We sell desktop computers to offices in 100 to 120 V countries and want our own colour CRT monitor to go with them, on a stand that tilts and swivels.
It will stand on the desk or on the computer's flat case, in front of one user all day.

1. Volume is 150,000 a year. Works cost is 180 dollars at most, with no more than 25 of that for case, stand and metalwork.
2. The 4:3 picture measures at least 270 mm across the diagonal, is seen whole, and reads well under ceiling lamps.
3. It takes analogue RGB at 75 ohm from the computer's 15-pin D socket (screws 25 mm apart), at 31 to 50 kHz line and 60 to 90 Hz frame.
4. It takes a standard IEC C13 mains cord, uses 100 W at most, and runs silently in rooms up to 35 °C.
5. With the screen upright it is at most 400 mm wide, 400 high and 460 deep. The footprint stays within 270 by 270 mm, and the mass within 15 kg.
6. It swivels at least 40 degrees each way and tilts at least 2 forward and 8 back, between stops. It stays where it is put. Aiming takes 60 N at most and doesn't lift the stand. The stand comes off without tools.
7. It stays upright on a 10 degree slope at any setting.
8. Power (10 N at most), contrast and brightness are worked from the front. Picture size and position are set without opening the case.
9. The case resists fire. No opening within reach is wider than 4 mm, and no floor opening exceeds 40 mm². A 60 N tug on the signal cable must not reach soldered joints.
10. Our line adjusts each picture with the set running and the insides in reach.
11. We mould plastics, press, plate and paint sheet metal, and build circuit boards. Suppliers cover castings, turned parts, extrusions, rubber, springs, glass, wound parts and cables.

---

The tube settles most of this product, so I start there. A 12 inch tube shows about 257 mm of diagonal, which is too little. A 17 inch one has a face about 296 × 17/14 = 359 mm wide. With the 52 mm that lugs, bosses and walls add, the case would be 411 mm wide, over the limit, and the glass alone would weigh about 7.8 × (17/14)³ = 14 kg. I take a 14 inch, 90 degree tube of 7.8 kg with a 240 by 180 mm picture. I choose an aperture-grille type because its face is straight from top to bottom and catches ceiling lamps less than a ball-shaped one.

**A heavy glass tube in a light box**

The tube is 60 % of the 13.1 kg total, and the line must run the set with its cover off. If the rear cabinet carried the tube, that couldn't be done. So the bezel carries tube and chassis. Four lugs bear on ribbed bosses at ±152 and ±118 mm from the tube's axis, at 24 N each at rest with all that rides on the tube, and the cabinet, held by five screws, comes off without disturbing it.

The electronics could stand upright behind the neck. The neck's board and lid end near 378 mm. A 64 mm flyback transformer, a board and a wall behind them bring the depth to about 450 mm, just inside the limit, but they would hide the neck that the line must reach. I lay one 240 by 307 mm main board under the tube instead. That keeps the depth at 411 mm and puts switch, lamp and front controls straight on the board's front edge. The price is height, 355 mm, which the brief allows.

The board is screwed to a tray that slides into the bezel on two runners and latches with two claws. Keels under the tray carry its overhang while the cabinet is off.

Bezel, cabinet and tray are flame-retardant ABS, moulded in the final colour so that nothing needs paint. Polycarbonate would cost more and the 3 mm walls don't need it. Base and saddle lie outside the fire enclosure, but for the saddle's hooks and barbs, and are plain ABS. At 150,000 a year moulds pay for themselves, and in return the shapes need even walls, about 1 degree of draft and thin ribs. The bezel is drawn fore and aft, with a small slide each side for the claws' windows, and the cabinet needs slides only for its floor and left side.

Air enters through 125 floor slots of 3 by 13 mm, 39 mm² each, behind the stand. It leaves through 44 slots of 3 by 48 mm high in the back. Nothing opens upward.

A steel shell round the funnel keeps the earth's field off the beams. A nickel-iron alloy would screen better, but the cost target points to 0.5 mm mild steel, zinc plated, with a degaussing coil tied to it.

**Scanning from 31 to 50 kHz**

The bought yoke is 0.23 mH and needs 7.5 A. With a retrace of about 2.9 µs, still to be confirmed, the line stage needs 0.23 mH × 7.5 A / 17.1 µs = 101 V at 50 kHz and 59 V at 31 kHz. With a fixed 101 V the current at 31 kHz would rise to about 13 A, so a regulator sets the supply to suit the frequency. Its transistor and four other power parts sit on three identical aluminium heat sinks. The cathode driver, 3.4 W, uses the aluminium case of the neck's board as its sink.

**Aiming it with two hands**

A plain hinge under the case would lie about 140 mm below the centre of gravity. At 15 kg and 8 degrees the weight turns it with 147 × 0.14 × sin 8° = 2.9 Nm. Friction on a pin of 10 mm radius would need about 1,900 N of clamping to hold that. I use a spherical bowl instead, 170 mm in radius, with its centre 183 mm above the desk and close to the centre of gravity. The monitor's own weight then makes the friction, on a long lever.

The bowl is the underside of a saddle. It slides on an acetal ring in the base. A spring adds 1.8 N/mm × 8.5 mm = 15 N. At a friction of 0.15 the joint holds 0.15 × 140 N × 0.17 m = 3.6 Nm. I estimate the centre of gravity 14 mm ahead of the sphere's centre, so at rest the weight turns it with 125 × 0.014 = 1.8 Nm, and with about 2.2 Nm at worst.

An acetal retainer inside the bowl turns on the base's post. Its key runs in a fore-and-aft slot, whose ends stop the tilt at 3 degrees forward and 10 back. Its two pegs run in curved slots in the base and stop the swivel at 45 degrees each way.

Four hooks on the saddle pass up through the cabinet's floor and slide forward over it. Two claws then latch. Front and rear hooks differ in spacing, so the stand goes on one way only. The centre of gravity is only about 7 mm behind the seam between bezel and cabinet, so two cross ribs on the saddle also reach forward under the bezel.

**What the hand and the cables touch**

The bought mains switch trips at 3.2 mm and bottoms at 4.8 mm. I stop the button at 4 mm, 0.8 mm past the trip and 0.8 mm short of the bottom. Play in the tray's claws and the board's screw holes can take 0.25 + 0.35 = 0.6 mm of that, so the full tolerances must be summed before release. Contrast and brightness are knobs under the screen. Width, height, shift, centring and the size switch have thumbwheels along the left side. Their slot runs out through the case's shoulder, so the cabinet slides off over the wheels.

Mains inlet and signal cable snap into a 1 mm galvanised steel bracket. A tug goes through the bushing into the bracket, then into tray and cabinet.

**Putting it together**

Spring and button go into the bezel, then the tube, then the shield with its coils, and four screws hold tube and shield together. Yoke and wedges follow. The chassis is built apart and pushed in until it latches. The anode cap and the neck's video block go on, and the picture is adjusted. The cabinet slides on from behind, takes five screws, and the front knobs are pushed on. The stand is built separately and latched on last.

**Against the list**

- Cost: not costed; it must be summed against the 180 and 25 dollars before release. Unpainted mouldings, mild steel, snap fits, one large board and repeated heat sinks serve it. The processes suit 150,000 a year. Mouldings, pressings and boards are our own work; springs, rubber wedges and bought parts come from suppliers.
- Picture: 300 mm diagonal in a window of about 279 by 207 mm, met by size. Reflections are to be tested.
- Signals: the plug fits. The 75 ohm input and scanning are to be tested; I estimate only 4 % of width in hand at 50 kHz, the top of its range.
- Mains: the C14 inlet takes the cord. 85 W is an estimate, to be tested at 100 and 120 V. It has no fan; hum, and temperatures at 35 °C, are to be tested.
- Size: 348 by 355 by 411 mm, footprint 240 by 238 mm, 13.1 kg, against 400 by 400 by 460, 270 by 270 and 15 kg: all met. Leaned fully back it is about 376 high and 446 deep.
- Travel and stops: met, 45 degrees each way (40 asked), 3 forward (2), 10 back (8). The stand comes off by pressing two tabs and sliding it back, without tools: met.
- Holding and aiming: to be tested, since all of it rests on the friction of acetal on ABS. With hands low on the case I expect (5.3 + 2.2) / 0.15 = 50 N at a friction of 0.2, the retainer's rubbing included. A push at the top edge alone may rock the bowl on its ring if friction exceeds about 0.17, so there the "doesn't lift" target can be missed. The glide ring needs an acetal grade that tests show stays below 0.17 on the saddle, yet above 2.2 / (140 × 0.17) = 0.09, or the tilt won't hold.
- Slope: met. The feet are 107 mm from the pivot and the centre of gravity at most 2.2 Nm / 125 N = 18 mm, which leaves 89 mm. A 10 degree slope uses about 35 mm.
- Controls: all placed as asked. The button's own spring gives under 3 N; the total with the switch is to be tested.
- Openings: missed in part. The vents are 3 mm wide, but the floor's leave too little room for moulding error: 0.1 mm more width gives 3.1 × 13 = 40.3 mm², so they must be shortened to 12 mm. The thumbwheels' slot is 5 mm, and wider at its mouth. With the stand off, its hook slots of 15.5 by 12 mm and claw holes of 9 by 7 mm are open in the floor. They let cabinet and stand slide on, but also let a finger in towards live parts. A strip snapped in round the wheels must close their slot to 4 mm or less, and covers inside the floor must close the other holes; their room under the tray is to be worked out. The steel plate under the chassis also has 5 mm slots, out of reach behind the floor.
- Fire: to be tested. Bezel, cabinet and tray are flame-retardant grades; button, knobs, thumbwheels and the saddle's hooks, which pass through them, are plain ABS. Button, knobs and thumbwheels must be moulded in the flame-retardant grade, which costs a little more, and so must the wheels' strip and the floor's covers. With those covers in, the hooks lie outside the fire enclosure and the saddle can stay plain ABS.
- Cable tug: to be tested, for the bushing's grip. The bracket sees about 89 MPa if half its foot takes it all, which mild steel stands, as it yields at about 140 MPa or more.
- Adjustment with the cover off: met by the layout, though the set then needs a rest of its own, not yet drawn, since the stand hooks into the cabinet.

One more weak spot: base and saddle are ribbed ABS, and I expect them to settle about 2.5 mm under the weight. Creep will add to that over the years; it must be worked out, and ribs added if the case would lean or rub.

The model that follows doesn't yet have these changes. Please don't release it until the openings are closed and the flame-retardant parts are in, since they guard against shock and fire. The cost and the button's tolerances must be summed by then too. The glide ring can be settled on the trial sets.

design.py (build123d, millimetres) builds the pieces and their assembly, and ends with product, the parts list, where each made piece names the folder of its shop programs. Its other words: bodies: what moves as one, the first standing still; joins: how the copies of a body hold; joints: a tree, each at 0 in the pose drawn; holds_by: the pair that keeps a setting, or hand, or load; stops: copies that meet at the end of a range; followers: pushed along until they touch; springs: their two ends; cables: drawn only; order: each copy with the way it comes from, and how far; show: about six seconds of the product at work; in_place: wound, tied or threaded where it sits; yearly: how many are made in a year; spec: the ratings, loads, sizes and flows of such a product. Part 1 of 2:

FILE: design.py
"""14 inch CRT colour monitor on a tilt and swivel stand."""

from functools import cache
from math import asin, atan2, cos, degrees, hypot, radians, sin, tan

from build123d import *


# Case: y runs rearward from the crown of the bezel
WIDTH, HEIGHT, DEPTH = 348, 355, 411
WALL, DRAFT, RIB = 3, 1, 1.8
HEAD_Z, HEAD_R = 76, (8, 14)  # underside of the bezel; lower and upper corner radii
AXIS_Z = (HEAD_Z + HEIGHT) / 2
FRONT_R, EDGE_R = 670, 4
WINDOW, WINDOW_R, REVEAL = (280, 208), 3, 5
SEAM_Y, COLLAR_Y, SHOULDER_Y = 125, 170, 196
BODY_FRONT, BODY_REAR = (142, 100, 323), (134, 116, 314)  # half width, underside, top
BODY_R, REAR_R = (8, 10), 7
BELLY_HALF, BELLY_Z, BELLY_TOP, BELLY_R = 128, 41.5, 130, (7, 7)
BELLY_SLOPE, BELLY_END = 6, 403
STRIP_Y, STRIP_Z, CHIN_Y = 30, 58, 66  # control strip, and where its chamfer meets the floor
LIP, LIP_INSET, LIP_PLAY, PLAY = 3, 1.8, 0.55, 0.25  # step joint at the seam
PILLAR_X, PILLAR_Z, PILLAR_Y, PILLAR_D, PILLAR_CUP = 161, 77, 56, 10, 4  # cabinet screws
VENT, VENT_PITCH = 3, 8  # slots in floor and back

# Controls, tucked under the bezel and on the left side
CONTROL_Z, SHAFT_H = 69, 10
FRONT_KNOBS = {"Contrast": -73, "Brightness": -33}
WHEELS = {name: 200 + 27 * k for k, name in enumerate(("Width", "Shift", "Centring", "Height", "Size"))}
FRONT_POT_Y, SIDE_POT_X, SIDE_POT_H = 50, -115.5, 6.8
SHAFT_D, SHAFT_FLAT, SHAFT_L, FLAT_L = 6, 4.5, 15, 6  # 6 mm D shaft
KNOB_D, KNOB_L, KNOB_GRIP, KNOB_SLIT = 12, 19, 0.2, (1.2, 14)
WHEEL_D, WHEEL_T, WHEEL_HUB, WHEEL_GRIP, WHEEL_SLOT = 26, 3, 10, 0.04, 5
LAMP_X, LAMP_Y, BUTTON_X = 54, 42, 80
BUTTON, BUTTON_OUT, STROKE, SWITCH_TRAVEL = (20, 11), 5, 4, 4.8
WELL_Y, WELL_FLOOR, STEM_Y, SWITCH_Y = 46, 2, 54, 64
BUTTON_SPRING = {"wire": 0.5, "outer": 7.5, "active_coils": 6, "free_length": 25, "fitted_length": 19}

PANEL, PANEL_R, BAND, TUBE_GAP = (296, 228), 22, 1.5, 1.5
FUNNEL = [(75, *PANEL, PANEL_R), (100, 272, 208, 35), (150, 170, 132, 45), (170, 80, 74, 30)]  # y, width, height, radius
THROAT = [(55, 155), (25, 205)]  # radius, y
NECK_D, NECK_END = 29.1, 354
LUG_X, LUG_Z, LUG_Y, LUG_T = 152, 118, 54, 2
YOKE_Y, YOKE_GAP, YOKE_END = 182, 5, 292
WEDGE, WEDGE_W = (30, 5.5, 1.8), 10  # length, thick end, thin end
SHIELD_T, SHIELD_BEND, EAR_R = 0.5, 3, 8
SHIELD = [(0, 303, 235, 25.5), (24, 302, 234, 25), (114, 210, 160, 25)]  # inside: depth, width, height, radius
SHIELD_MOUTH, ANODE_HOLE, EAR_HOLE = (180, 130, 30), 60, 6
SHIELD_BONDS = [(-96.5, 0), (96.5, 0)]
COIL, COIL_D, TIE_W, TIE_HOLE = (160, 80), 8, 3.6, 4.5
CONTACT, CONTACT_Y = (60, 10, 4.5), 38  # earths the funnel's coating; 7 thick when free, drawn as squeezed
VIDEO, SOCKET_H, FOCUS_Y = (136, 116), 14, -40
CAN_SPAN, CAN_FLANGE, CAN_SCREW_Y = 92, 12, 52.5
CASE, LID = (104, 28, 1.5), (132, 8, 0.8)  # length, height, sheet
NECK_HOLE, FOCUS_WINDOW, DRIVER_X, TOOL_HOLE = 33, (24, 14), 28, 8
TRIMMERS, TRIMMER_HOLE = [(x, y) for y in (39, -39) for x in (-46, -32, -18)], (2, 5)  # in the board, in the lid
CLAMP_L, CLAMP_T, CLAMP_LUG, SLIT = 14, 3, 23, 3
CLAMP_SCREW = (5.5, 20.5, 4)  # where its head bears

# Chassis
PCB_T = 1.6
BOARD_HALF, BOARD_FRONT, BOARD_REAR = 120, 38, 345
BOARD_Z = CONTROL_Z + SHAFT_H
BOARD_TOP = BOARD_Z + PCB_T
TRAY_HALF, TRAY_FRONT, TRAY_REAR, TRAY_H, TRAY_T = 116, 40, 360, 8, 2.5
TRAY_Z = BOARD_Z - TRAY_H
TRAY_RIB_X, TRAY_RIBS_Y = 33, (98, 164, 230, 296)
TRAY_VENTS = [(side * x, rib + y) for side in (1, -1) for x in (11, 55, 77, 99) for rib in TRAY_RIBS_Y for y in (22, 44)]
FORK_X, RUNNER_T, RUNNER_FALL, LEAD_IN, KEEL = 110, 1.4, 0.7, 3, 14
CLAW_Y, CLAW_X, CLAW_L, CLAW_BARB, TAIL_Y = 118, 123.8, 24, 2.4, 142
BOARD_SCREWS = [(-104, 58), (104, 58), (-53, 74), (-104, 130), (0, 130), (104, 130), (0, 186), (108, 240), (-104, 337), (104, 337), (0, 337)]
PLATE, PLATE_Y, PLATE_T = (198, 230), 215, 0.6
PLATE_SCREWS = [(x, y) for x in (-92, 92) for y in (112, 312)]
PLATE_BOND = (-88, 131)
SINK, SINK_FOOT, SINK_T = (75, 60, 22), (36, 6, 16), 1.5  # height, span, wing; the foot's width, rise and length
SINK_HOLE = 10
SINKS = {"supply": (80, 262), "line": (-62, 262), "frame": (-62, 205)}
# Packages: heights are above the board; a leg stands at (x, out from the back)
TO3PF = {"low": 4, "blocks": [(15.5, 26.5, 3), (15.5, 16.5, 5.5)], "holes": [(0, 26)], "legs": [(5.45 * k, 3.5) for k in (-1, 0, 1)], "leg": (0.75, 0.9), "drill": 1.4}
SIL9P = {"low": 8, "blocks": [(23.8, 12, 4.4)], "holes": [(-9.9, 14), (9.9, 14)], "legs": [(2.54 * k, 2.2) for k in range(-4, 5)], "leg": (0.7, 0.5), "drill": 1}
TO220 = {"low": 4.5, "blocks": [(10.2, 15.3, 1.3), (10.2, 8.7, 4.5), (8.4, 0.4, 8.4)], "holes": [(0, 17)], "legs": [(0.97 * k, 4.5 if k % 2 else 8.2) for k in range(-4, 5)], "leg": (0.6, 0.4), "drill": 1}
POWER_PARTS = {  # heat sink, place on it, package
    "Supply transistor": ("supply", -14, TO3PF),
    "Regulator transistor": ("line", 14, TO3PF),
    "Line transistor": ("line", -14, TO3PF),
    "Width transistor": ("frame", -14, TO3PF),
    "Frame amplifier": ("frame", 11, SIL9P),
}
CLINCH = {3: (4.2, 6.3, 1.5), 4: (5.4, 7.9, 2)}  # self-clinching nuts: hole, outside, height
FLYBACK_AT, FLYBACK_EARS, FLYBACK_EAR_T = (-68, 316), [(-22, -15), (-22, 15)], 1.5
CONTROL, CONTROL_AT = (110, 50), (-98, 240)
HEADER_PINS, HEADER_H, HEADER_OUT = 22, 5, 5.5
STAY, STAY_X, STAY_HOLES = (12, 18, 30), 48, (11, 23)  # width, foot, height; holes in foot and upright
BRACKET, BRACKET_T = (160, 53, 35), 1
BRACKET_Y = BELLY_END - WALL
BRACKET_SCREWS = [(-60, 353), (60, 353)]
EARTH_X, EARTH_Y, LUG_SHEET, SPRING_WASHER = (20, -20), 372, 0.75, 0.5
PORT_Z, INLET_X, CABLE_X = 97.5, 50, -45
INLET_CUT, BUSH_HOLE = (27.5, 20), (12.7, 11.4)  # IEC 60320 C14; strain relief bushing
PLUG_AT = (-70, 360, 8)
MAIN_PLUGS = {"mains": (103, 112), "degauss": (40, 120), "line": (-10, 294), "frame": (-22, 182), "video": (-12, 166), "ground": (85, 335)}
VIDEO_PLUGS = {"supply": (60, 8), "signal": (-60, 0), "screen": (60, -32), "earth": (-60, -32)}

# Stand
BASE, BASE_H, BASE_R, BASE_DRAFT, FOOT_H = (240, 238), 17, 8, 3, 1.5
PIVOT_Y, RING_R, RING_H = 146, 83, 28
BALL_R, BALL_Z = 170, 183  # the saddle's sphere
GLIDE_R, GLIDE_T, GLIDE_PEG = (53, 69), 2, (57, 4, 17)  # the pegs' circle, diameter and lower end
TILT, SWIVEL = (-3, 10), 45
FOOT_X, FOOT_STEM = 107, (6, 8)
POST_D, POST_H = 10, 34
SHOE_R, SHOE_T, KEY, PEG_R, PEG_D = 45, 2, (76, 26), 30, 8
SPRING_Z, WASHER_T, LIFT = 16.5, 1.2, 1
STAND_SPRING = {"wire": 1.2, "outer": 16, "active_coils": 3.5, "free_length": 26, "fitted_length": POST_H - SPRING_Z}
WING, WING_T, WING_Y = (224, 104), 4, 20
SADDLE_RIBS_X, SADDLE_RIBS_Y, CROSS_RIBS_Y = (50, 58), (-54, -36, -14, 20, 52), (-72, -78)
HOOKS = [(side * x, y) for x, y in ((100, -18), (92, 56)) for side in (1, -1)]  # the pairs differ, so the stand fits one way only
HOOK, TOE = (14, 4), 6
LATCH_X, LATCH_Y, LATCH_ROOT, BARB, LATCH_TAB, FINGER = 108, 34, 0, 1.5, (8, 22), 10

LOW = (Align.CENTER, Align.CENTER, Align.MIN)
HIGH = (Align.CENTER, Align.CENTER, Align.MAX)
SADDLE_TOP = BELLY_Z * cos(radians(BELLY_SLOPE)) + (PIVOT_Y - SEAM_Y) * sin(radians(BELLY_SLOPE)) - BALL_Z * cos(radians(BELLY_SLOPE))
SADDLE_AT = Location((0, PIVOT_Y, BALL_Z), (BELLY_SLOPE, 0, 0))
LUGS = [(sx * LUG_X, sz * LUG_Z) for sz in (1, -1) for sx in (1, -1)]
PILLARS = [(sx * PILLAR_X, sz * PILLAR_Z) for sz in (1, -1) for sx in (1, -1)]
FEET = [(sx * FOOT_X, sy * FOOT_X) for sy in (1, -1) for sx in (1, -1)]
CLAMP_LUGS = [(CLAMP_LUG * sin(radians(a)), -CLAMP_LUG * cos(radians(a))) for a in (50, -50)]
SINK_SCREWS = [(x, y + SINK_HOLE) for x, y in SINKS.values()]
SINK_NUTS = sorted({(x - dx, y) for _, dx, package in POWER_PARTS.values() for x, y in package["holes"]})
FLYBACK_SCREWS = [(FLYBACK_AT[0] + x, FLYBACK_AT[1] + y) for x, y in FLYBACK_EARS]
SEAT_R = BALL_R + GLIDE_T
PEG_Z = BALL_Z - (SEAT_R**2 - PEG_R**2) ** 0.5 - WALL
WING_REAR = WING_Y + WING[1] / 2
STAY_SCREW = (CONTROL_AT[0] + STAY_HOLES[0], CONTROL_AT[1] - STAY_X)
WHEEL_Z = BOARD_TOP + SHAFT_L - FLAT_L + WHEEL_T / 2
MOUTH_Y, SLOT_END = SHOULDER_Y - 2, WHEELS["Size"] + WHEEL_D / 2
VIDEO_Y = NECK_END + SOCKET_H + PCB_T
CASE_Y = VIDEO_Y - PCB_T - CASE[1]
CAN_SCREWS = [(0, CAN_SCREW_Y), (0, -CAN_SCREW_Y)]
DRIVER_SCREW_Z = CASE[1] - TO220["holes"][0][1]

# Pins of the bought parts that stand on the boards
POT_PINS, POT_LUGS = [(x, 5) for x in (-2.5, 0, 2.5)], [(-4.8, 1.5), (4.8, 1.5)]
SIDE_POT_PINS, SIDE_POT_LUGS = [(x, 7) for x in (-2.5, 0, 2.5)], [(-4.4, 0), (4.4, 0)]
LAMP_PINS = [(-1.27, 0), (1.27, 0)]
SWITCH_PINS = [(x, y) for x in (-5, 5) for y in (6, 18)]
FLYBACK_PINS = [(16 * cos(radians(a)), 16 * sin(radians(a))) for a in range(-100, 181, 40)]
SOCKET_PINS = [(12 * cos(radians(a)), 12 * sin(radians(a))) for a in range(-50, 231, 40)]
HEADER_X = [2.54 * (k - (HEADER_PINS - 1) / 2) for k in range(HEADER_PINS)]
PIN_HOLE, TAB_HOLE, SCREW_HOLE, SHEET_HOLE, BOND_HOLE, PILOT = 1, 2.3, 3.2, 3.6, 4.5, 2.3


def rearward(x, y, z):
    """A frame whose z points to the rear and whose y points up."""
    return Plane((x, y, z), (-1, 0, 0), (0, 1, 0))


def forward(x, y, z):
    """A frame whose z points at the user and whose y points up."""
    return Plane((x, y, z), (1, 0, 0), (0, -1, 0))


def on_slope(low, high):
    """A frame midway up the top face between two rows (depth, width, height, radius); z points outward."""
    rise, fall = high[0] - low[0], (low[2] - high[2]) / 2
    return Plane((0, (low[2] + high[2]) / 4, (low[0] + high[0]) / 2), (1, 0, 0), (0, rise, fall))


TUBE_AT = rearward(0, 0, AXIS_Z).location
SHIELD_AT = TUBE_AT * Pos(0, 0, LUG_Y + LUG_T)
ANODE = on_slope(*FUNNEL[1:3])
COIL_SEAT = on_slope(*SHIELD[1:]).offset(SHIELD_T)
CONTROLS_AT = {name: Location((x, FRONT_POT_Y, BOARD_Z), (0, 180, 0)) for name, x in FRONT_KNOBS.items()}
CONTROLS_AT |= {name: Location((SIDE_POT_X, y, BOARD_TOP), (0, 0, -90)) for name, y in WHEELS.items()}
LAMP_AT = Location((LAMP_X, LAMP_Y, BOARD_Z), (0, 180, 0))
SWITCH_AT = Location((BUTTON_X, SWITCH_Y, BOARD_Z), (0, 180, 0))
PARTS_AT = {name: rearward(SINKS[sink][0] + dx, SINKS[sink][1], BOARD_TOP).location for name, (sink, dx, _) in POWER_PARTS.items()}
CONTROL_BOARD_AT = Plane((*CONTROL_AT, BOARD_TOP), (0, -1, 0), (-1, 0, 0)).location  # its presets face out to the left
VIDEO_AT = forward(0, VIDEO_Y, AXIS_Z).location
DRIVER_ON_BOARD = rearward(DRIVER_X, CAN_SPAN / 2 - CASE[2], PCB_T).location


def spot(place, *point):
    """Where a point of a placed piece lies."""
    return tuple((place * Pos(*point)).position)


def legs(place, package):
    return [spot(place, -x, 0, -out)[:2] for x, out in package["legs"]]


# Holes of the main board for the parts above, pin 1 first
MAIN_PINS = {name: [spot(at, *p)[:2] for p in (SIDE_POT_PINS if name in WHEELS else POT_PINS)] for name, at in CONTROLS_AT.items()}
MAIN_PINS |= {name: legs(PARTS_AT[name], package) for name, (*_, package) in POWER_PARTS.items()}
MAIN_PINS |= {
    "Lamp": [spot(LAMP_AT, *p)[:2] for p in LAMP_PINS],
    "Mains switch": [spot(SWITCH_AT, *p)[:2] for p in SWITCH_PINS],
    "Flyback": [spot(Pos(*FLYBACK_AT), *p)[:2] for p in FLYBACK_PINS],
    "Header": [spot(CONTROL_BOARD_AT, x, 0, HEADER_OUT)[:2] for x in HEADER_X],
}
MAIN_PINS |= {f"{name} lugs": [spot(at, *p)[:2] for p in (SIDE_POT_LUGS if name in WHEELS else POT_LUGS)] for name, at in CONTROLS_AT.items()}
MAIN_DRILLS = dict.fromkeys(MAIN_PINS, PIN_HOLE) | {f"{name} lugs": TAB_HOLE for name in CONTROLS_AT} | {name: package["drill"] for name, (*_, package) in POWER_PARTS.items()}
MAIN_HOLES = BOARD_SCREWS + FLYBACK_SCREWS + [STAY_SCREW]
DRIVER_PINS = legs(DRIVER_ON_BOARD, TO220)
PLATE_VENT, PLATE_VENTS = (5, 40), [(x, y) for x in range(-72, 73, 12) for y in range(-75, 76, 50)]
CAN_VENT, CAN_VENTS = 6, [(x, y) for x in (-34, 34) for y in range(-24, 25, 12)]
LID_HOLES = [(side * x, y) for x, y in TRIMMERS for side in (1, -1)]  # the lid fits either way round


# ---------------------------------------------------------------- case

def outline(y, half, low, top, radii, inset):
    """A section of the case at y, drawn inset from the outside."""
    with BuildSketch(forward(0, y, (low + top) / 2)) as section:
        Rectangle(2 * (half - inset), top - low - 2 * inset)
        for row, radius in zip((0, -1), radii):
            fillet(section.vertices().group_by(Axis.Y)[row], radius - inset)
    return section.sketch


def lean(y):
    """How far the draft has drawn the case in at y."""
    return abs(y - SEAM_Y) * tan(radians(DRAFT))


def head(y, inset):
    return outline(y, WIDTH / 2 - lean(y), HEAD_Z + lean(y), HEIGHT - lean(y), HEAD_R, inset)


def floor_z(y):
    return BELLY_Z + (lean(y) if y < SEAM_Y else (y - SEAM_Y) * tan(radians(BELLY_SLOPE)))


def belly(y, inset, low=None):
    return outline(y, BELLY_HALF - lean(y), low or floor_z(y), BELLY_TOP - lean(y), BELLY_R, inset)


@cache
def crown(inset):
    """All that lies behind the curved front, less inset."""
    with BuildPart() as drum:
        with Locations((0, FRONT_R, AXIS_Z)):
            Cylinder(FRONT_R - inset, 2 * HEIGHT)
    return drum.part


@cache
def bezel_form(inset):
    with BuildPart() as form:
        loft([head(0, inset), head(SEAM_Y, inset)], ruled=True)
        add(crown(inset), mode=Mode.INTERSECT)
        fillet(form.faces().sort_by(Axis.Y)[0].edges(), EDGE_R - inset)
        loft([belly(STRIP_Y + inset, inset, STRIP_Z), belly(CHIN_Y + inset / 2, inset), belly(SEAM_Y, inset)], ruled=True)
    return form.part


@cache
def cabinet_form(inset):
    knee = inset / 2
    with BuildPart() as keel:
        loft([belly(SEAM_Y, inset), belly(BELLY_END - inset, inset)], ruled=True)
        fillet(keel.faces().sort_by(Axis.Y)[-1].edges(), EDGE_R + 1 - inset)
    with BuildPart() as form:
        loft([head(SEAM_Y, inset), head(COLLAR_Y - knee, inset), outline(SHOULDER_Y - knee, *BODY_FRONT, BODY_R, inset), outline(DEPTH - inset, *BODY_REAR, BODY_R, inset)], ruled=True)
        fillet(form.edges().filter_by_position(Axis.Y, COLLAR_Y - knee - 0.1, COLLAR_Y - knee + 0.1), REAR_R - inset)
        fillet(form.faces().sort_by(Axis.Y)[-1].edges(), REAR_R - inset)
        add(keel.part)
    return form.part


def seam_plug(inset, length):
    """The section at the seam, drawn inset and run rearward."""
    with BuildPart() as plug:
        for section in (head, belly):
            extrude(section(SEAM_Y, inset), length, dir=(0, 1, 0))
    return plug.part


def window(grow):
    with BuildPart() as opening:
        with BuildSketch(forward(0, STRIP_Y, AXIS_Z)):
            RectangleRounded(WINDOW[0] + 2 * grow - 1, WINDOW[1] + 2 * grow - 1, WINDOW_R + grow)
        extrude(amount=STRIP_Y + 1, taper=-DRAFT if grow < WALL else DRAFT)
    return opening.part


def button_well(grow, depth):
    """The pocket that guides the button, from the strip to depth."""
    with BuildPart() as well:
        with BuildSketch(forward(BUTTON_X, depth, CONTROL_Z)):
            RectangleRounded(BUTTON[0] + 2 * grow, BUTTON[1] + 2 * grow, 1 + grow)
        extrude(amount=depth - STRIP_Y - (grow > 1) + (grow < 1), taper=-0.5)
    return well.part

def make_bezel():
    with BuildPart() as works:  # bosses and ribs
        for places, y, d, pilot, proud in ((LUGS, LUG_Y, 10, 3.9, 1), (PILLARS, PILLAR_Y, 8.5, 3.4, PILLAR_CUP + 1)):
            for x, z in places:
                with BuildSketch(forward(x, y, AXIS_Z + z)):
                    Circle(d / 2)
                extrude(amount=y, taper=-0.5)
                for angle in [0 if x > 0 else 180] + [90 if z > 0 else -90] * (places is LUGS):
                    with BuildSketch(forward(x, y - proud, AXIS_Z + z)):
                        with Locations(Rot(Z=angle)):
                            Rectangle(WIDTH / 8, RIB - 0.4, align=(Align.MIN, Align.CENTER))
                    extrude(amount=y, taper=-0.5)
                with BuildSketch(forward(x, y, AXIS_Z + z)):
                    Circle(pilot / 2)
                extrude(amount=y, taper=0.5, mode=Mode.SUBTRACT)
        for x in (-FORK_X, FORK_X):  # runners that carry the tray, and lead its tongues into their forks
            run, jaw = SEAM_Y - TRAY_FRONT, TRAY_T + PLAY
            with BuildSketch(forward(x, SEAM_Y, BELLY_Z)):
                Rectangle(RUNNER_T, BOARD_Z - 2 - BELLY_Z, align=(Align.CENTER, Align.MIN))
            extrude(amount=SEAM_Y - STRIP_Y, taper=-0.5)
            with BuildSketch(Plane.YZ.offset(x).shift_origin((x, TRAY_FRONT, TRAY_Z))):
                Polygon((0, 0), (run - 6, -RUNNER_FALL), (run, -RUNNER_FALL - LEAD_IN), (run, TRAY_H), (24, TRAY_H), (24, jaw + LEAD_IN), (18, jaw + 0.2), (0, jaw), align=None)
            extrude(amount=WALL, both=True, mode=Mode.SUBTRACT)
        add(button_well(RIB + 0.3, WELL_Y + WELL_FLOOR))
        add(bezel_form(WALL / 2), mode=Mode.INTERSECT)
    with BuildPart() as reveal:
        add(window(WALL))
        add(crown(WALL / 2), mode=Mode.INTERSECT)
        add(crown(REVEAL), mode=Mode.SUBTRACT)
    with BuildPart() as bezel:
        add(bezel_form(0))
        add(seam_plug(LIP_INSET, LIP))
        add([bezel_form(WALL), seam_plug(WALL, LIP)], mode=Mode.SUBTRACT)
        add([works.part, reveal.part])
        add([window(0), button_well(0.3, WELL_Y)], mode=Mode.SUBTRACT)
        with BuildSketch(forward(BUTTON_X, WELL_Y, CONTROL_Z)):  # for the button's stem and hooks
            Circle(1.7)
            with GridLocations(BUTTON[0] - 2.2, 0, 2, 1):
                Rectangle(2.8, 6)
        extrude(amount=-WELL_FLOOR, mode=Mode.SUBTRACT)
        with BuildSketch(forward(0, STRIP_Y, CONTROL_Z)):
            with Locations([(x, 0) for x in FRONT_KNOBS.values()]):
                Circle(KNOB_D / 2 + 0.9)
            with Locations((LAMP_X, 0)):
                Circle(2.2)
        extrude(amount=-WALL, mode=Mode.SUBTRACT)
        add(claw_windows(), mode=Mode.SUBTRACT)
    return bezel.part


def claw_windows():
    with BuildPart() as windows:
        with Locations([(side * (CLAW_X + 40), CLAW_Y - 5, TRAY_Z + TRAY_T / 2) for side in (1, -1)]):
            Box(80, 10 + 2 * PLAY, TRAY_T + 2 * PLAY)
    return windows.solids()


def pillars(grow, y):
    """The wells of the cabinet screws, from y rearward."""
    with BuildPart() as wells:
        with BuildSketch(rearward(0, y, AXIS_Z)):
            with Locations(PILLARS):
                Circle(PILLAR_D / 2 + grow)
        extrude(amount=SHOULDER_Y - y, taper=-0.5)
    return wells.part


def wheel_slot():
    """It runs out through the shoulder in a flared mouth, so that the cabinet slides on and off over the thumbwheels."""
    half = WHEEL_SLOT / 2
    with BuildPart() as slot:
        with BuildSketch(Plane.YZ.offset(-BELLY_HALF - 2)):
            with Locations((0, WHEEL_Z)):
                Polygon((COLLAR_Y, -half), (SLOT_END, -half), (SLOT_END, half), (MOUTH_Y, half), (COLLAR_Y, 6 * half), align=None)
        extrude(amount=10)
    return slot.part


def make_cabinet():
    with BuildPart() as tubes:
        with BuildSketch(rearward(0, TRAY_REAR - 35, TRAY_Z - 0.35)):  # ribs that lift and carry the tray's rear edge
            with GridLocations(2 * FORK_X, 0, 2, 1):
                Rectangle(RIB - 0.4, 2 * WALL, align=(Align.CENTER, Align.MAX))
        extrude(amount=65, taper=-0.55)
        split(bisect_by=Plane((0, TRAY_REAR - 10, TRAY_Z), z_dir=(0, -1, 4)), keep=Keep.BOTTOM)
        add(pillars(2, PILLAR_Y - PILLAR_CUP))
        with BuildSketch(rearward(0, SEAM_Y + 2 * LIP, AXIS_Z)):  # webs from the pillars to the walls
            with GridLocations(WIDTH - 2 * WALL - 4, 2 * PILLAR_Z, 2, 2):
                Rectangle(6, RIB - 0.4)
        extrude(amount=SHOULDER_Y - SEAM_Y, taper=-0.5)
        with Locations([forward(x, PILLAR_Y, AXIS_Z + z) for x, z in PILLARS]):  # cups that find the bezel's bosses
            Cone(4.55, 6, PILLAR_CUP, align=LOW, mode=Mode.SUBTRACT)
        with BuildSketch(forward(0, COLLAR_Y - 12, AXIS_Z)):
            Rectangle(WIDTH, HEIGHT)
        add(cabinet_form(WALL / 2) + extrude(amount=COLLAR_Y, mode=Mode.PRIVATE), mode=Mode.INTERSECT)
    with BuildPart() as cabinet:
        add(cabinet_form(0))
        add([cabinet_form(WALL), seam_plug(LIP_INSET - LIP_PLAY, LIP + PLAY)], mode=Mode.SUBTRACT)
        add(tubes.part)
        add(pillars(0, PILLAR_Y + WALL), mode=Mode.SUBTRACT)
        with BuildSketch(rearward(0, PILLAR_Y, AXIS_Z)):
            with Locations(PILLARS):
                Circle(2.4)
        extrude(amount=WALL, mode=Mode.SUBTRACT)
        with BuildSketch(forward(0, DEPTH, 262)):  # vents in the back; nothing opens upward over live parts
            with GridLocations(56, VENT_PITCH, 4, 11):
                Rectangle(48, VENT)
        extrude(amount=WALL, mode=Mode.SUBTRACT)
        with BuildSketch(forward(0, BELLY_END, PORT_Z)):  # inlet, signal cable, fifth screw
            with Locations((INLET_X, 0), (CABLE_X, 0)):
                RectangleRounded(38, 28, 2)
            Circle(2.4)
        extrude(amount=WALL, mode=Mode.SUBTRACT)
        with BuildSketch(Plane.XY.offset(BELLY_Z)):  # floor: vents, and slots for the stand
            with Locations((0, 305)):
                with GridLocations(VENT_PITCH, 17, 25, 5):
                    Rectangle(VENT, 13)  # under 40 mm2, for a fire enclosure
            with Locations([spot(SADDLE_AT, x, y - PLAY, SADDLE_TOP + WALL)[:2] for x, y in HOOKS]):
                Rectangle(HOOK[0] + 6 * PLAY, HOOK[1] + TOE + 2, align=(Align.CENTER, Align.MIN))
            with Locations([spot(SADDLE_AT, side * LATCH_X, LATCH_Y + PLAY, SADDLE_TOP)[:2] for side in (1, -1)]):
                Rectangle(9, 7, align=(Align.CENTER, Align.MAX))
        extrude(amount=TRAY_Z - BELLY_Z, mode=Mode.SUBTRACT)
        add(wheel_slot(), mode=Mode.SUBTRACT)
    return cabinet.part


def make_button():
    """z points rearward from the face that the finger pushes."""
    face_y = STRIP_Y - BUTTON_OUT
    skirt, catch = BUTTON_OUT + 2 * WALL, WELL_Y + WELL_FLOOR - face_y
    with BuildPart() as button:
        with BuildSketch(Plane.XY.offset(skirt)):
            RectangleRounded(*BUTTON, 1.5)
        extrude(amount=-skirt, taper=DRAFT)
        fillet(button.faces().sort_by(Axis.Z)[0].edges(), 0.8)
        with BuildSketch(Plane.XY.offset(skirt)):
            RectangleRounded(BUTTON[0] - 2.6, BUTTON[1] - 2.6, 0.6)
        extrude(amount=2 - skirt, taper=DRAFT, mode=Mode.SUBTRACT)
        for span, end_y in ((6, WELL_Y - STROKE), (3.2, STEM_Y)):  # a stem of crossed ribs, whose shoulder ends the stroke
            with BuildSketch(Plane.XY.offset(2)):
                with PolarLocations(0, 2, angular_range=180):
                    Rectangle(span, 1.5)
            extrude(amount=end_y - face_y - 2, taper=0.5)
        x = BUTTON[0] / 2
        with BuildSketch(Plane.XZ):  # hooks
            Polygon((x - 1.3, skirt), (x, skirt), (x + 0.12, catch), (x + 1, catch), (x + 1, catch + 0.6), (x - 0.2, catch + 3.5), (x - 1, catch + 3.5), align=None)
            mirror(about=Plane.YZ)
        extrude(amount=2.5, both=True)
    return button.part


def make_knob():
    with BuildPart() as knob:
        Cone(KNOB_D / 2, KNOB_D / 2 - 0.4, KNOB_L, align=LOW)
        fillet(knob.edges().sort_by(Axis.Z)[-1], 0.8)
        with Locations((0, 0, KNOB_L - 7)):
            with PolarLocations(KNOB_D / 2, 12, start_angle=15):
                Cone(0.8, 0.95, 7, align=LOW, mode=Mode.SUBTRACT)  # flutes
        with BuildSketch():  # for a 6 mm D shaft
            Circle((SHAFT_D - KNOB_GRIP) / 2)
            split(bisect_by=Plane.XZ.offset((SHAFT_D + KNOB_GRIP) / 2 - SHAFT_FLAT))
        extrude(amount=FLAT_L + 0.3, mode=Mode.SUBTRACT)
        with BuildSketch():  # the slit makes two jaws that spring onto the shaft
            Rectangle(2 * KNOB_D, KNOB_SLIT[0])
        extrude(amount=KNOB_SLIT[1], taper=DRAFT, mode=Mode.SUBTRACT)
        with Locations((0, -0.6, FLAT_L + 0.3)):
            Cone(2, 1.8, KNOB_L - FLAT_L - 3, align=LOW, mode=Mode.SUBTRACT)
        with Locations((0, 3, KNOB_L)):
            Box(1, 3, 1, mode=Mode.SUBTRACT)  # pointer
    return knob.part


def make_thumbwheel():
    with BuildPart() as wheel:
        with BuildSketch():
            Circle(WHEEL_D / 2)
            with PolarLocations(WHEEL_D / 2, 30, start_angle=6):
                Circle(0.6, mode=Mode.SUBTRACT)  # flutes
        extrude(amount=WHEEL_T)
        Cone(WHEEL_HUB / 2, WHEEL_HUB / 2 - 0.1, FLAT_L, align=LOW)
        with BuildSketch():  # for a 6 mm D shaft
            Circle((SHAFT_D - WHEEL_GRIP) / 2)
            split(bisect_by=Plane.XZ.offset((SHAFT_D + WHEEL_GRIP) / 2 - SHAFT_FLAT))
        extrude(amount=FLAT_L, mode=Mode.SUBTRACT)
    return wheel.part


# ---------------------------------------------------------------- stand

def ball(radius, z=BALL_Z):
    with BuildPart() as sphere:
        with Locations((0, 0, z)):
            Sphere(radius, rotation=(90, 0, 0))
    return sphere.part


@cache
def base_form(inset):
    with BuildPart() as form:
        with BuildSketch(Plane.XY.offset(FOOT_H)):
            RectangleRounded(BASE[0] - 2 * inset, BASE[1] - 2 * inset, BASE_R - inset)
        extrude(amount=BASE_H - FOOT_H - inset, taper=BASE_DRAFT)
        fillet(form.faces().sort_by(Axis.Z)[-1].edges(), 3.5 - inset)
        with Locations((0, 0, BASE_H - inset)):
            Cone(RING_R - inset, RING_R - 1.5 - inset, RING_H - BASE_H, align=LOW)
        fillet(form.faces().sort_by(Axis.Z)[-1].edges(), 3.5 - inset)
        add(ball(SEAT_R + inset), mode=Mode.SUBTRACT)
    return form.part


def make_base():
    with BuildPart() as ribs:
        with BuildSketch(Plane.XY.offset(FOOT_H + 1.5)):
            with PolarLocations(PEG_R + PEG_D, 8):
                Rectangle(BASE[0], RIB - 0.2, align=(Align.MIN, Align.CENTER))
            Rectangle(BASE[0], RIB - 0.2)
        extrude(amount=RING_H, taper=-0.5)
        for radius in (PEG_R + PEG_D, 62):
            with Locations((0, 0, FOOT_H + 1.5)):
                add(Cone(radius + 0.8, radius + 1.1, RING_H, align=LOW, mode=Mode.PRIVATE) - Cone(radius - 0.8, radius - 1.1, RING_H, align=LOW, mode=Mode.PRIVATE), mode=Mode.ADD)
        with Locations([(x, y, 2 * FOOT_H) for x, y in FEET]):
            Cone(5, 5.2, BASE_H, align=LOW)
            Cone(FOOT_STEM[0] / 2 - 0.2, FOOT_STEM[0] / 2 - 0.36, BASE_H, align=LOW, mode=Mode.SUBTRACT)
        add(base_form(WALL / 2), mode=Mode.INTERSECT)
    with BuildPart() as base:
        add(base_form(0))
        add(base_form(WALL), mode=Mode.SUBTRACT)
        add(ribs.part)
        seat = BALL_Z - SEAT_R
        with Locations((0, 0, seat - 1)):
            Cone(POST_D / 2, POST_D / 2 - 0.25, POST_H - seat + 1, align=LOW)
        with Locations((0, 0, POST_H)):
            Cone(1.5, 1.7, POST_H - seat, align=HIGH, mode=Mode.SUBTRACT)
        with BuildSketch(Plane.XY.offset(PEG_Z + 5)):  # their ends stop the swivel
            for middle in (90, 270):
                with BuildLine(mode=Mode.PRIVATE) as track:
                    CenterArc((0, 0), PEG_R, middle - SWIVEL, 2 * SWIVEL)
                SlotArc(track.line.edge(), PEG_D + 2 * PLAY)
        extrude(amount=-8, taper=0.5, mode=Mode.SUBTRACT)
        with BuildSketch(Plane.XY.offset(GLIDE_PEG[2] - 1)):
            with PolarLocations(GLIDE_PEG[0], 4, start_angle=22.5):
                Circle(GLIDE_PEG[1] / 2 + 2 * PLAY)
        extrude(amount=8, mode=Mode.SUBTRACT)
    return base.part


def make_glide_ring():
    """The bearing on which the saddle slides; its pegs stand in the base's seat."""
    circle, d, low = GLIDE_PEG
    with BuildPart() as ring:
        Cylinder(GLIDE_R[1], RING_H, align=LOW)
        Hole(GLIDE_R[0])
        add(ball(SEAT_R), mode=Mode.INTERSECT)
        with Locations((0, 0, low)):
            with PolarLocations(circle, 4, start_angle=22.5):
                Cone(d / 2 - 0.1, d / 2, 5, align=LOW)
        add(ball(BALL_R), mode=Mode.SUBTRACT)
    return ring.part


def finger_rooms():
    """Between the cabinet's floor and the tabs by which the claws are pressed down."""
    with BuildPart() as rooms:
        with BuildSketch(Plane.XY.offset(SADDLE_TOP)):
            with Locations([(side * LATCH_X, WING_REAR) for side in (1, -1)]):
                Rectangle(2 * LATCH_TAB[0], LATCH_TAB[1], align=(Align.CENTER, Align.MIN))
        extrude(amount=-FINGER, taper=DRAFT)
    return rooms.solids()


def make_saddle():
    """Drawn about the sphere's centre, with the cabinet's floor level."""
    rim = (BALL_R**2 - (SADDLE_TOP - 2) ** 2) ** 0.5
    key_r = BALL_R - WALL + SHOE_T
    ends = [key_r * sin(radians(tilt - BELLY_SLOPE) + way * asin(KEY[0] / 2 / key_r)) + way * PLAY for tilt, way in zip(TILT, (-1, 1))]
    bezel_floor = Plane(SADDLE_AT.inverse() * Location((0, SEAM_Y, BELLY_Z), (-DRAFT, 0, 0)))
    with BuildPart() as ribs:
        with BuildSketch(Plane.XY.offset(SADDLE_TOP + 2 * WALL)):  # the cross ribs carry the bezel, which settles on them under the tube's weight
            with Locations([(0, y) for y in CROSS_RIBS_Y]):
                Rectangle(2 * SADDLE_RIBS_X[0], RIB - 0.2)
        extrude(amount=-BALL_R - SADDLE_TOP, taper=-0.5)
        split(bisect_by=bezel_floor.offset(-PLAY), keep=Keep.BOTTOM)
        with BuildSketch(Plane.XY.offset(SADDLE_TOP)):
            with Locations([(x, 0) for x in SADDLE_RIBS_X]):
                Rectangle(RIB - 0.2, 2 * rim)
            with Locations([(SADDLE_RIBS_X[0], y) for y in SADDLE_RIBS_Y]):
                Rectangle(rim, RIB - 0.2, align=(Align.MIN, Align.CENTER))
            mirror(about=Plane.YZ)
        extrude(amount=-BALL_R - SADDLE_TOP, taper=-0.5)
        add(ball(BALL_R - WALL / 2, 0), mode=Mode.INTERSECT)
    with BuildPart() as saddle:
        with Locations((0, 0, SADDLE_TOP)):
            Cylinder(rim, BALL_R, align=HIGH)
        add(ball(BALL_R, 0), mode=Mode.INTERSECT)
        with BuildSketch(Plane.XY.offset(SADDLE_TOP)):
            with Locations((0, WING_Y)):
                RectangleRounded(*WING, WING_T)
            with Locations([(side * (LATCH_X - 5), LATCH_ROOT) for side in (1, -1)]):  # slits that free the claws
                Rectangle(2, WING[1], align=(Align.CENTER, Align.MIN), mode=Mode.SUBTRACT)
        extrude(amount=-WING_T, taper=DRAFT)
        with BuildSketch(Plane.XY.offset(SADDLE_TOP)):  # windows under the toes
            with Locations(HOOKS):
                Rectangle(HOOK[0] + 2, TOE + 1, align=(Align.CENTER, Align.MAX))
        extrude(amount=-2 * WING_T, taper=-DRAFT, mode=Mode.SUBTRACT)
        with BuildSketch(Plane.XY.offset(SADDLE_TOP)):  # finger tabs
            with Locations([(side * LATCH_X, WING_REAR - WING_T) for side in (1, -1)]):
                Rectangle(*LATCH_TAB, align=(Align.CENTER, Align.MIN))
        extrude(amount=-FINGER - WALL, taper=DRAFT)
        add(finger_rooms(), mode=Mode.SUBTRACT)
        add(ball(BALL_R - WALL, 0), mode=Mode.SUBTRACT)
        add(ribs.part)
        with BuildSketch(Plane.XY.offset(-BALL_R - 1)):  # its ends stop the tilt
            with Locations((0, sum(ends) / 2)):
                SlotOverall(ends[1] - ends[0], KEY[1] + 2 * PLAY, rotation=90)
        extrude(amount=20, mode=Mode.SUBTRACT)
        for x, y in HOOKS:
            with BuildSketch(Plane.YZ.offset(x).shift_origin((x, y, SADDLE_TOP))):
                under = WALL + PLAY
                Polygon((0, 0), (HOOK[1], 0), (HOOK[1] - 0.3, under + WALL), (0.2 - TOE, under + WALL), (-TOE, under + 1), (2 - TOE, under), (-0.1, under), align=None)
            extrude(amount=HOOK[0] / 2, both=True)
        for side in (1, -1):
            with BuildSketch(Plane.YZ.offset(side * LATCH_X).shift_origin((side * LATCH_X, LATCH_Y, SADDLE_TOP))):
                Polygon((-5, 0), (0, 0), (0, BARB), (-1, BARB), align=None)
            extrude(amount=3, both=True)
    return saddle.part


def key(inset):
    """What stands from the retainer's shoe into the saddle's slot."""
    with BuildPart() as form:
        with BuildSketch():
            SlotOverall(KEY[0] - 2 * inset, KEY[1] - 2 * inset, rotation=90)
        extrude(amount=POST_H)
        add(ball(BALL_R - WALL + SHOE_T - inset), mode=Mode.INTERSECT)
    return form.part


def make_retainer():
    seat = BALL_R - WALL
    cup_r = STAND_SPRING["outer"] / 2 + 0.4
    with BuildPart() as retainer:
        Cylinder(SHOE_R, POST_H, align=LOW)
        add(ball(seat), mode=Mode.INTERSECT)
        add(key(0))
        with Locations([(0, side * PEG_R, PEG_Z) for side in (1, -1)]):
            Cone(PEG_D / 2 - 0.1, PEG_D / 2, 7.5, align=LOW)
        add([ball(seat - SHOE_T), key(SHOE_T + 0.2)], mode=Mode.SUBTRACT)
        with Locations((0, 0, SPRING_Z - 1)):  # the spring's cup meets the washer if the stand is pulled
            Cone(cup_r + 1.8, cup_r + 1.5, POST_H - LIFT - SPRING_Z + 1, align=LOW)
        with Locations([(0, side * PEG_R, PEG_Z + SHOE_T) for side in (1, -1)]):
            Cone(PEG_D / 2 - SHOE_T, PEG_D / 2 - SHOE_T + 0.2, 10, align=LOW, mode=Mode.SUBTRACT)
        with Locations((0, 0, SPRING_Z)):
            Cone(cup_r - 0.2, cup_r + 0.1, POST_H - SPRING_Z, align=LOW, mode=Mode.SUBTRACT)
        Cylinder(POST_D / 2 + 0.2, POST_H, align=LOW, mode=Mode.SUBTRACT)
    return retainer.part


def make_spring(sizes):
    with BuildPart() as spring:
        Cylinder(sizes["outer"] / 2, sizes["fitted_length"], align=LOW)
        Hole(sizes["outer"] / 2 - sizes["wire"])
    return spring.part

# ---------------------------------------------------------------- chassis

def make_tray():
    length = TRAY_REAR - TRAY_FRONT
    rim_x, bay_y, root_y, arm_x = TRAY_HALF - 1, 66, CLAW_Y - CLAW_L, CLAW_X - 1.1
    claw = [(TRAY_HALF, TRAY_FRONT), (CLAW_X - 0.8, TRAY_FRONT + 12), (CLAW_X, root_y - 8), (CLAW_X, CLAW_Y - 8), (CLAW_X + CLAW_BARB, CLAW_Y - 1), (CLAW_X + CLAW_BARB, CLAW_Y)]
    claw += [(CLAW_X, CLAW_Y), (CLAW_X, TAIL_Y), (CLAW_X - 2.2, TAIL_Y), (CLAW_X - 2.2, root_y), (TRAY_HALF, root_y)]
    cheek = [(RUNNER_T / 2 + 1, 0), (RUNNER_T / 2 + 1, -2), (3.5, -4), (6, -4), (6, 0)]
    ribs = [((side * rim_x, TRAY_FRONT + 10), (side * rim_x, TRAY_REAR), 5) for side in (1, -1)]
    ribs += [((side * arm_x, root_y - 6), (side * arm_x, TAIL_Y), TRAY_H - 1) for side in (1, -1)]
    ribs += [((-rim_x, y), (rim_x, y), 5) for y in (*TRAY_RIBS_Y, TRAY_REAR - 1)]
    ribs += [((x, TRAY_RIBS_Y[0]), (x, TRAY_REAR - 1), 5) for x in (-TRAY_RIB_X, TRAY_RIB_X)]
    bosses = [(p, TRAY_H) for p in MAIN_HOLES + BRACKET_SCREWS] + [(p, TRAY_H - 2) for p in PLATE_SCREWS]
    with BuildPart() as keels:  # they carry the overhang while the cabinet is off
        with BuildSketch():
            with Locations([(side * rim_x, TRAY_FRONT + length / 2) for side in (1, -1)]):
                Rectangle(2, length)
        extrude(amount=-KEEL, taper=DRAFT)
        with BuildSketch(Plane.YZ):
            Polygon((TRAY_FRONT + 10, 0), (SEAM_Y, -KEEL), (TRAY_REAR - 20, 0), align=None)
        extrude(amount=TRAY_HALF, both=True, mode=Mode.INTERSECT)
    with BuildPart() as tray:
        with BuildSketch():
            with Locations((0, TRAY_FRONT + length / 2)):
                Rectangle(2 * TRAY_HALF + 0.4, length + 0.4)
            with Locations((0, (TRAY_FRONT - 1 + bay_y) / 2)):
                Rectangle(196, bay_y - TRAY_FRONT + 1, mode=Mode.SUBTRACT)  # room for the front controls
            with Locations((BUTTON_X, SWITCH_Y + 12)):
                Rectangle(24, 32, mode=Mode.SUBTRACT)
            with Locations((0, TRAY_FRONT - 1)):
                Rectangle(2 * TRAY_HALF + 2, 2, mode=Mode.SUBTRACT)
            for side in (1, -1):  # claws; cheeks astride one fork place the tray sideways
                Polygon(*[(side * x, y) for x, y in claw][::side], align=None)
                Polygon(*[(FORK_X + side * x, TRAY_FRONT + y) for x, y in cheek][::side], align=None)
            with Locations([(x, y) for x, y in TRAY_VENTS if all(hypot(x - p[0], y - p[1]) > 14 for p, _ in bosses)]):
                Circle(8, mode=Mode.SUBTRACT)
            with Locations(PLATE_BOND):
                Circle(5, mode=Mode.SUBTRACT)
        extrude(amount=TRAY_T)
        add(keels.part)
        for x, y, size, deep in ((FORK_X, CLAW_Y - 4, (5, 8), RUNNER_FALL - 0.1), (arm_x, TAIL_Y - 6, (2, 12), 8)):  # shoes on the runners; finger pads on the claws
            with BuildSketch():
                with Locations((x, y), (-x, y)):
                    Rectangle(*size)
            extrude(amount=-deep, taper=DRAFT)
        for (x0, y0), (x1, y1), high in ribs:
            with BuildSketch(Plane.XY.offset(TRAY_T)):
                with Locations(((x0 + x1) / 2, (y0 + y1) / 2)):
                    Rectangle(abs(x1 - x0) or 2, abs(y1 - y0) or 2)
            extrude(amount=high - TRAY_T, taper=DRAFT)
        for place, high in bosses:
            with Locations(place):
                Cone(3.4, 3.2, high, align=LOW)
                Cylinder(PILOT / 2, high, align=LOW, mode=Mode.SUBTRACT)
    return tray.part


def make_bottom_plate():
    with BuildPart() as plate:
        with BuildSketch():
            RectangleRounded(*PLATE, 5)
            with Locations(PLATE_VENTS):
                SlotOverall(PLATE_VENT[1], PLATE_VENT[0], rotation=90, mode=Mode.SUBTRACT)
            with Locations([(x, y - PLATE_Y) for x, y in PLATE_SCREWS]):
                Circle(SHEET_HOLE / 2, mode=Mode.SUBTRACT)
            with Locations((PLATE_BOND[0], PLATE_BOND[1] - PLATE_Y)):
                Circle(BOND_HOLE / 2, mode=Mode.SUBTRACT)
        extrude(amount=PLATE_T)
    return plate.part


def channel(length, span, height, t):
    """A U of sheet along x, its floor's underside on z = 0; the inside bend radius is t."""
    with BuildPart() as u:
        with BuildSketch(Plane.YZ):
            with Locations((0, height)):
                RectangleRounded(span, 2 * height, 2 * t)
                RectangleRounded(span - 2 * t, 2 * height - 2 * t, t, mode=Mode.SUBTRACT)
            split(bisect_by=Plane.XZ.offset(-height))
        extrude(amount=length / 2, both=True)
    return u.part


def angle(width, foot, height, t):
    """An L of sheet along x: the foot lies on z = 0 from y = 0, the upright stands at y = 0."""
    with BuildPart() as l:
        with Locations((0, foot, 0)):
            add(channel(width, 2 * foot, height, t))
        split(bisect_by=Plane.XZ.offset(-foot))
    return l.part


def make_bracket():
    """y points forward from the upright's outer face, so that x is the product's -x."""
    t, z = BRACKET_T, PORT_Z - BOARD_Z
    with BuildPart() as bracket:
        add(angle(*BRACKET, t))
        with Locations([(-x, BRACKET_Y - y, t) for x, y in BRACKET_SCREWS]):
            Hole(SHEET_HOLE / 2)
        with Locations([(-x, BRACKET_Y - EARTH_Y, t) for x in EARTH_X]):
            Hole(CLINCH[4][0] / 2)
        with BuildSketch(forward(0, 0, z)):
            Circle(CLINCH[4][0] / 2)
            with Locations((-INLET_X, 0)):
                RectangleRounded(*INLET_CUT, 1)
        extrude(amount=-3 * t, mode=Mode.SUBTRACT)
        with BuildSketch(forward(-CABLE_X, 0, z)):
            Circle(BUSH_HOLE[0] / 2)
            Rectangle(*BUSH_HOLE, mode=Mode.INTERSECT)
        extrude(amount=-t, mode=Mode.SUBTRACT)
    return bracket.part


def make_stay():
    with BuildPart() as stay:
        add(angle(*STAY, BRACKET_T))
        with Locations((0, STAY_HOLES[0], BRACKET_T)):
            Hole(SHEET_HOLE / 2)
        with Locations(forward(0, 0, STAY_HOLES[1])):
            Hole(CLINCH[3][0] / 2)
    return stay.part


def make_heat_sink():
    """The transistors lie against z = 0; y is the height above the board."""
    low = SINK_FOOT[1]
    with BuildPart() as sink:
        with Locations(Location((0, (low + SINK[0]) / 2, 0), (0, 0, 90))):
            add(channel(SINK[0] - low, *SINK[1:], SINK_T))
        add(angle(*SINK_FOOT, SINK_T))
        with Locations([(x, y, SINK_T) for x, y in SINK_NUTS]):
            Hole(CLINCH[3][0] / 2)
        with Locations(forward(0, 0, SINK_HOLE)):
            Hole(CLINCH[3][0] / 2)
    return sink.part


def make_main_board():
    with BuildPart() as board:
        with BuildSketch():
            with Locations((0, (BOARD_FRONT + BOARD_REAR) / 2)):
                Rectangle(2 * BOARD_HALF, BOARD_REAR - BOARD_FRONT)
            for places, d in ((MAIN_HOLES + SINK_SCREWS, SHEET_HOLE), *[(MAIN_PINS[name], MAIN_DRILLS[name]) for name in MAIN_PINS]):
                with Locations(places):
                    Circle(d / 2, mode=Mode.SUBTRACT)
        extrude(amount=PCB_T)
    return board.part


def make_control_board():
    with BuildPart() as board:
        with BuildSketch():
            Rectangle(*CONTROL, align=(Align.CENTER, Align.MIN))
            for places, d in (([(STAY_X, STAY_HOLES[1])], SCREW_HOLE), ([(x, HEADER_H) for x in HEADER_X], PIN_HOLE)):
                with Locations(places):
                    Circle(d / 2, mode=Mode.SUBTRACT)
        extrude(amount=PCB_T)
    return board.part


# ---------------------------------------------------------------- round the tube: z runs rearward along its axis

def rows_loft(rows, grow=0):
    with BuildPart() as form:
        for z, width, height, radius in rows:
            with BuildSketch(Plane.XY.offset(z)):
                RectangleRounded(width + 2 * grow, height + 2 * grow, radius + grow)
        loft(ruled=True)
    return form.part


@cache
def shield_form(grow):
    """The drawn shell on its flange: 0 gives the punch, the sheet's thickness the outside."""
    foot, knee, top = SHIELD
    with BuildPart() as form:
        add(rows_loft([(grow, *foot[1:]), (knee[0] + grow / 5, *knee[1:]), (top[0] + grow, top[1] - 0.7 * grow, top[2] - 0.7 * grow, top[3] - 0.35 * grow)], grow))
        fillet(form.edges().filter_by_position(Axis.Z, knee[0] - 1, knee[0] + 1), 4 * SHIELD_BEND + grow)
        fillet(form.faces().sort_by(Axis.Z)[-1].edges(), SHIELD_BEND + grow)
        with Locations((0, 0, grow)):
            Box(2 * foot[1], 2 * foot[2], 20, align=HIGH)
        fillet(form.faces().filter_by(Plane.XY).sort_by(Axis.Z)[1].inner_wires()[0].edges(), SHIELD_BEND + SHIELD_T - grow)
    return form.part


def make_shield():
    _, width, height, radius = SHIELD[0]
    rim = SHIELD_BEND + SHIELD_T + 0.5
    with BuildPart() as shield:
        add(shield_form(SHIELD_T))
        add(shield_form(0), mode=Mode.SUBTRACT)
        with BuildSketch():
            RectangleRounded(width + 2 * rim, height + 2 * rim, radius + rim)
            with Locations(LUGS):
                Circle(EAR_R + 1)
            with Locations(PILLARS):
                Circle(PILLAR_D / 2 + 3.5, mode=Mode.SUBTRACT)
            with Locations(LUGS):
                Circle(EAR_HOLE / 2, mode=Mode.SUBTRACT)
            with Locations(SHIELD_BONDS):
                Circle(BOND_HOLE / 2, mode=Mode.SUBTRACT)
            RectangleRounded(*SHIELD_MOUTH, mode=Mode.SUBTRACT)
        extrude(amount=2 * SHIELD[2][0], mode=Mode.INTERSECT)
        for turn in (0, 180):
            with BuildSketch(Plane(Rot(Z=turn) * COIL_SEAT.location)):
                Circle(ANODE_HOLE / 2)
                with GridLocations(COIL[0], 0, 2, 1):  # for the ties
                    with GridLocations(COIL_D + 1, 0, 2, 1):
                        Circle(TIE_HOLE / 2)
            extrude(amount=2, both=True, mode=Mode.SUBTRACT)
    return shield.part


def make_wedge():
    length, thick, thin = WEDGE
    with BuildPart() as wedge:
        with BuildSketch():
            Polygon((0, 0), (length, 0), (length, thin), (0, thick), align=None)
        extrude(amount=WEDGE_W / 2, both=True)
        fillet(wedge.edges().filter_by(Axis.Z), 0.6)
    return wedge.part


def hat(length, height, t):
    """Half of the video block's screen: a vented U whose edges are bent out, and lie on the board."""
    with BuildPart() as can:
        add(channel(length, CAN_SPAN, height / 2, t))
        with Locations(Location((0, CAN_SPAN / 2 - t, height), (0, 180, 0))):
            add(angle(length, CAN_FLANGE + t, height / 2, t))
        mirror(about=Plane.XZ)
        with Locations(CAN_VENTS):
            Hole(CAN_VENT / 2)
    return can.part


def make_video_case():
    """It is also the cathode driver's heat sink."""
    with BuildPart() as case:
        add(hat(*CASE))
        for places, d in (([(0, 0)], NECK_HOLE), (CLAMP_LUGS, SHEET_HOLE), (CAN_SCREWS, CLINCH[3][0])):
            with Locations(places):
                Hole(d / 2)
        with Locations(forward(-DRIVER_X, 0, DRIVER_SCREW_Z)):
            Hole(CLINCH[3][0] / 2)
        with BuildSketch(Plane.XZ):  # ways in for the screwdriver and the focus lead
            with Locations((-DRIVER_X, DRIVER_SCREW_Z)):
                Circle(TOOL_HOLE / 2)
            with Locations((0, CASE[1] / 2)):
                RectangleRounded(*FOCUS_WINDOW, 3)
        extrude(amount=CAN_SPAN, mode=Mode.SUBTRACT)
    return case.part


def make_video_lid():
    with BuildPart() as lid:
        add(hat(*LID))
        for places, d in ((LID_HOLES, TRIMMER_HOLE[1]), (CAN_SCREWS, SHEET_HOLE)):
            with Locations(places):
                Hole(d / 2)
    return lid.part


def make_video_board():
    with BuildPart() as board:
        with BuildSketch():
            Rectangle(*VIDEO)
            for places, d in ((CAN_SCREWS, SCREW_HOLE), (TRIMMERS, TRIMMER_HOLE[0]), (SOCKET_PINS + DRIVER_PINS, PIN_HOLE)):
                with Locations(places):
                    Circle(d / 2, mode=Mode.SUBTRACT)
        extrude(amount=PCB_T)
    return board.part


def make_neck_clamp():
    """A slit collar; z points forward from the face that lies on the video case."""
    half, ear_y, ear_z = CLAMP_SCREW
    with BuildPart() as clamp:
        Cone(NECK_D / 2 + CLAMP_T, NECK_D / 2 + CLAMP_T - 0.25, CLAMP_L, align=LOW)
        with BuildSketch():
            with Locations((0, NECK_D / 2)):
                Rectangle(2 * half, ear_y - NECK_D / 2 + 4, align=(Align.CENTER, Align.MIN))
        extrude(amount=CLAMP_L - 2, taper=0.5)
        with BuildSketch():  # boss for the screw's thread
            with Locations((-half, ear_y)):
                Rectangle(2 * half, 6)
        extrude(amount=ear_z + 3, taper=0.5)
        for x, y in CLAMP_LUGS:
            with BuildSketch():
                with Locations(Rot(Z=degrees(atan2(y, x)))):
                    Rectangle(CLAMP_LUG, 3, align=(Align.MIN, Align.CENTER))
            extrude(amount=8, taper=DRAFT)
        with Locations(CLAMP_LUGS):
            Cone(3.4, 3.2, 10, align=LOW)
            Cone(PILOT / 2 + 0.05, PILOT / 2 - 0.05, 10, align=LOW, mode=Mode.SUBTRACT)
        Cone(NECK_D / 2 + 0.13, NECK_D / 2, CLAMP_L, align=LOW, mode=Mode.SUBTRACT)
        with BuildSketch():
            Rectangle(SLIT, 2 * ear_y, align=(Align.CENTER, Align.MIN))
        extrude(amount=CLAMP_L, taper=-0.5, mode=Mode.SUBTRACT)
        with Locations(Location((0, ear_y, ear_z), (0, 90, 0))):
            Cylinder(PILOT / 2, 4 * half, mode=Mode.SUBTRACT)
            Cylinder(SCREW_HOLE / 2, 6, align=LOW, mode=Mode.SUBTRACT)
    return clamp.part


# ---------------------------------------------------------------- bought parts

def turned(*points):
    with BuildPart() as body:
        with BuildSketch(Plane.XZ):
            Polygon(*points, align=None)
        revolve(axis=Axis.Z)
    return body.part


def throat_r(y):
    (r0, y0), (r1, y1) = THROAT
    return r0 + (r1 - r0) * (y - y0) / (y1 - y0)
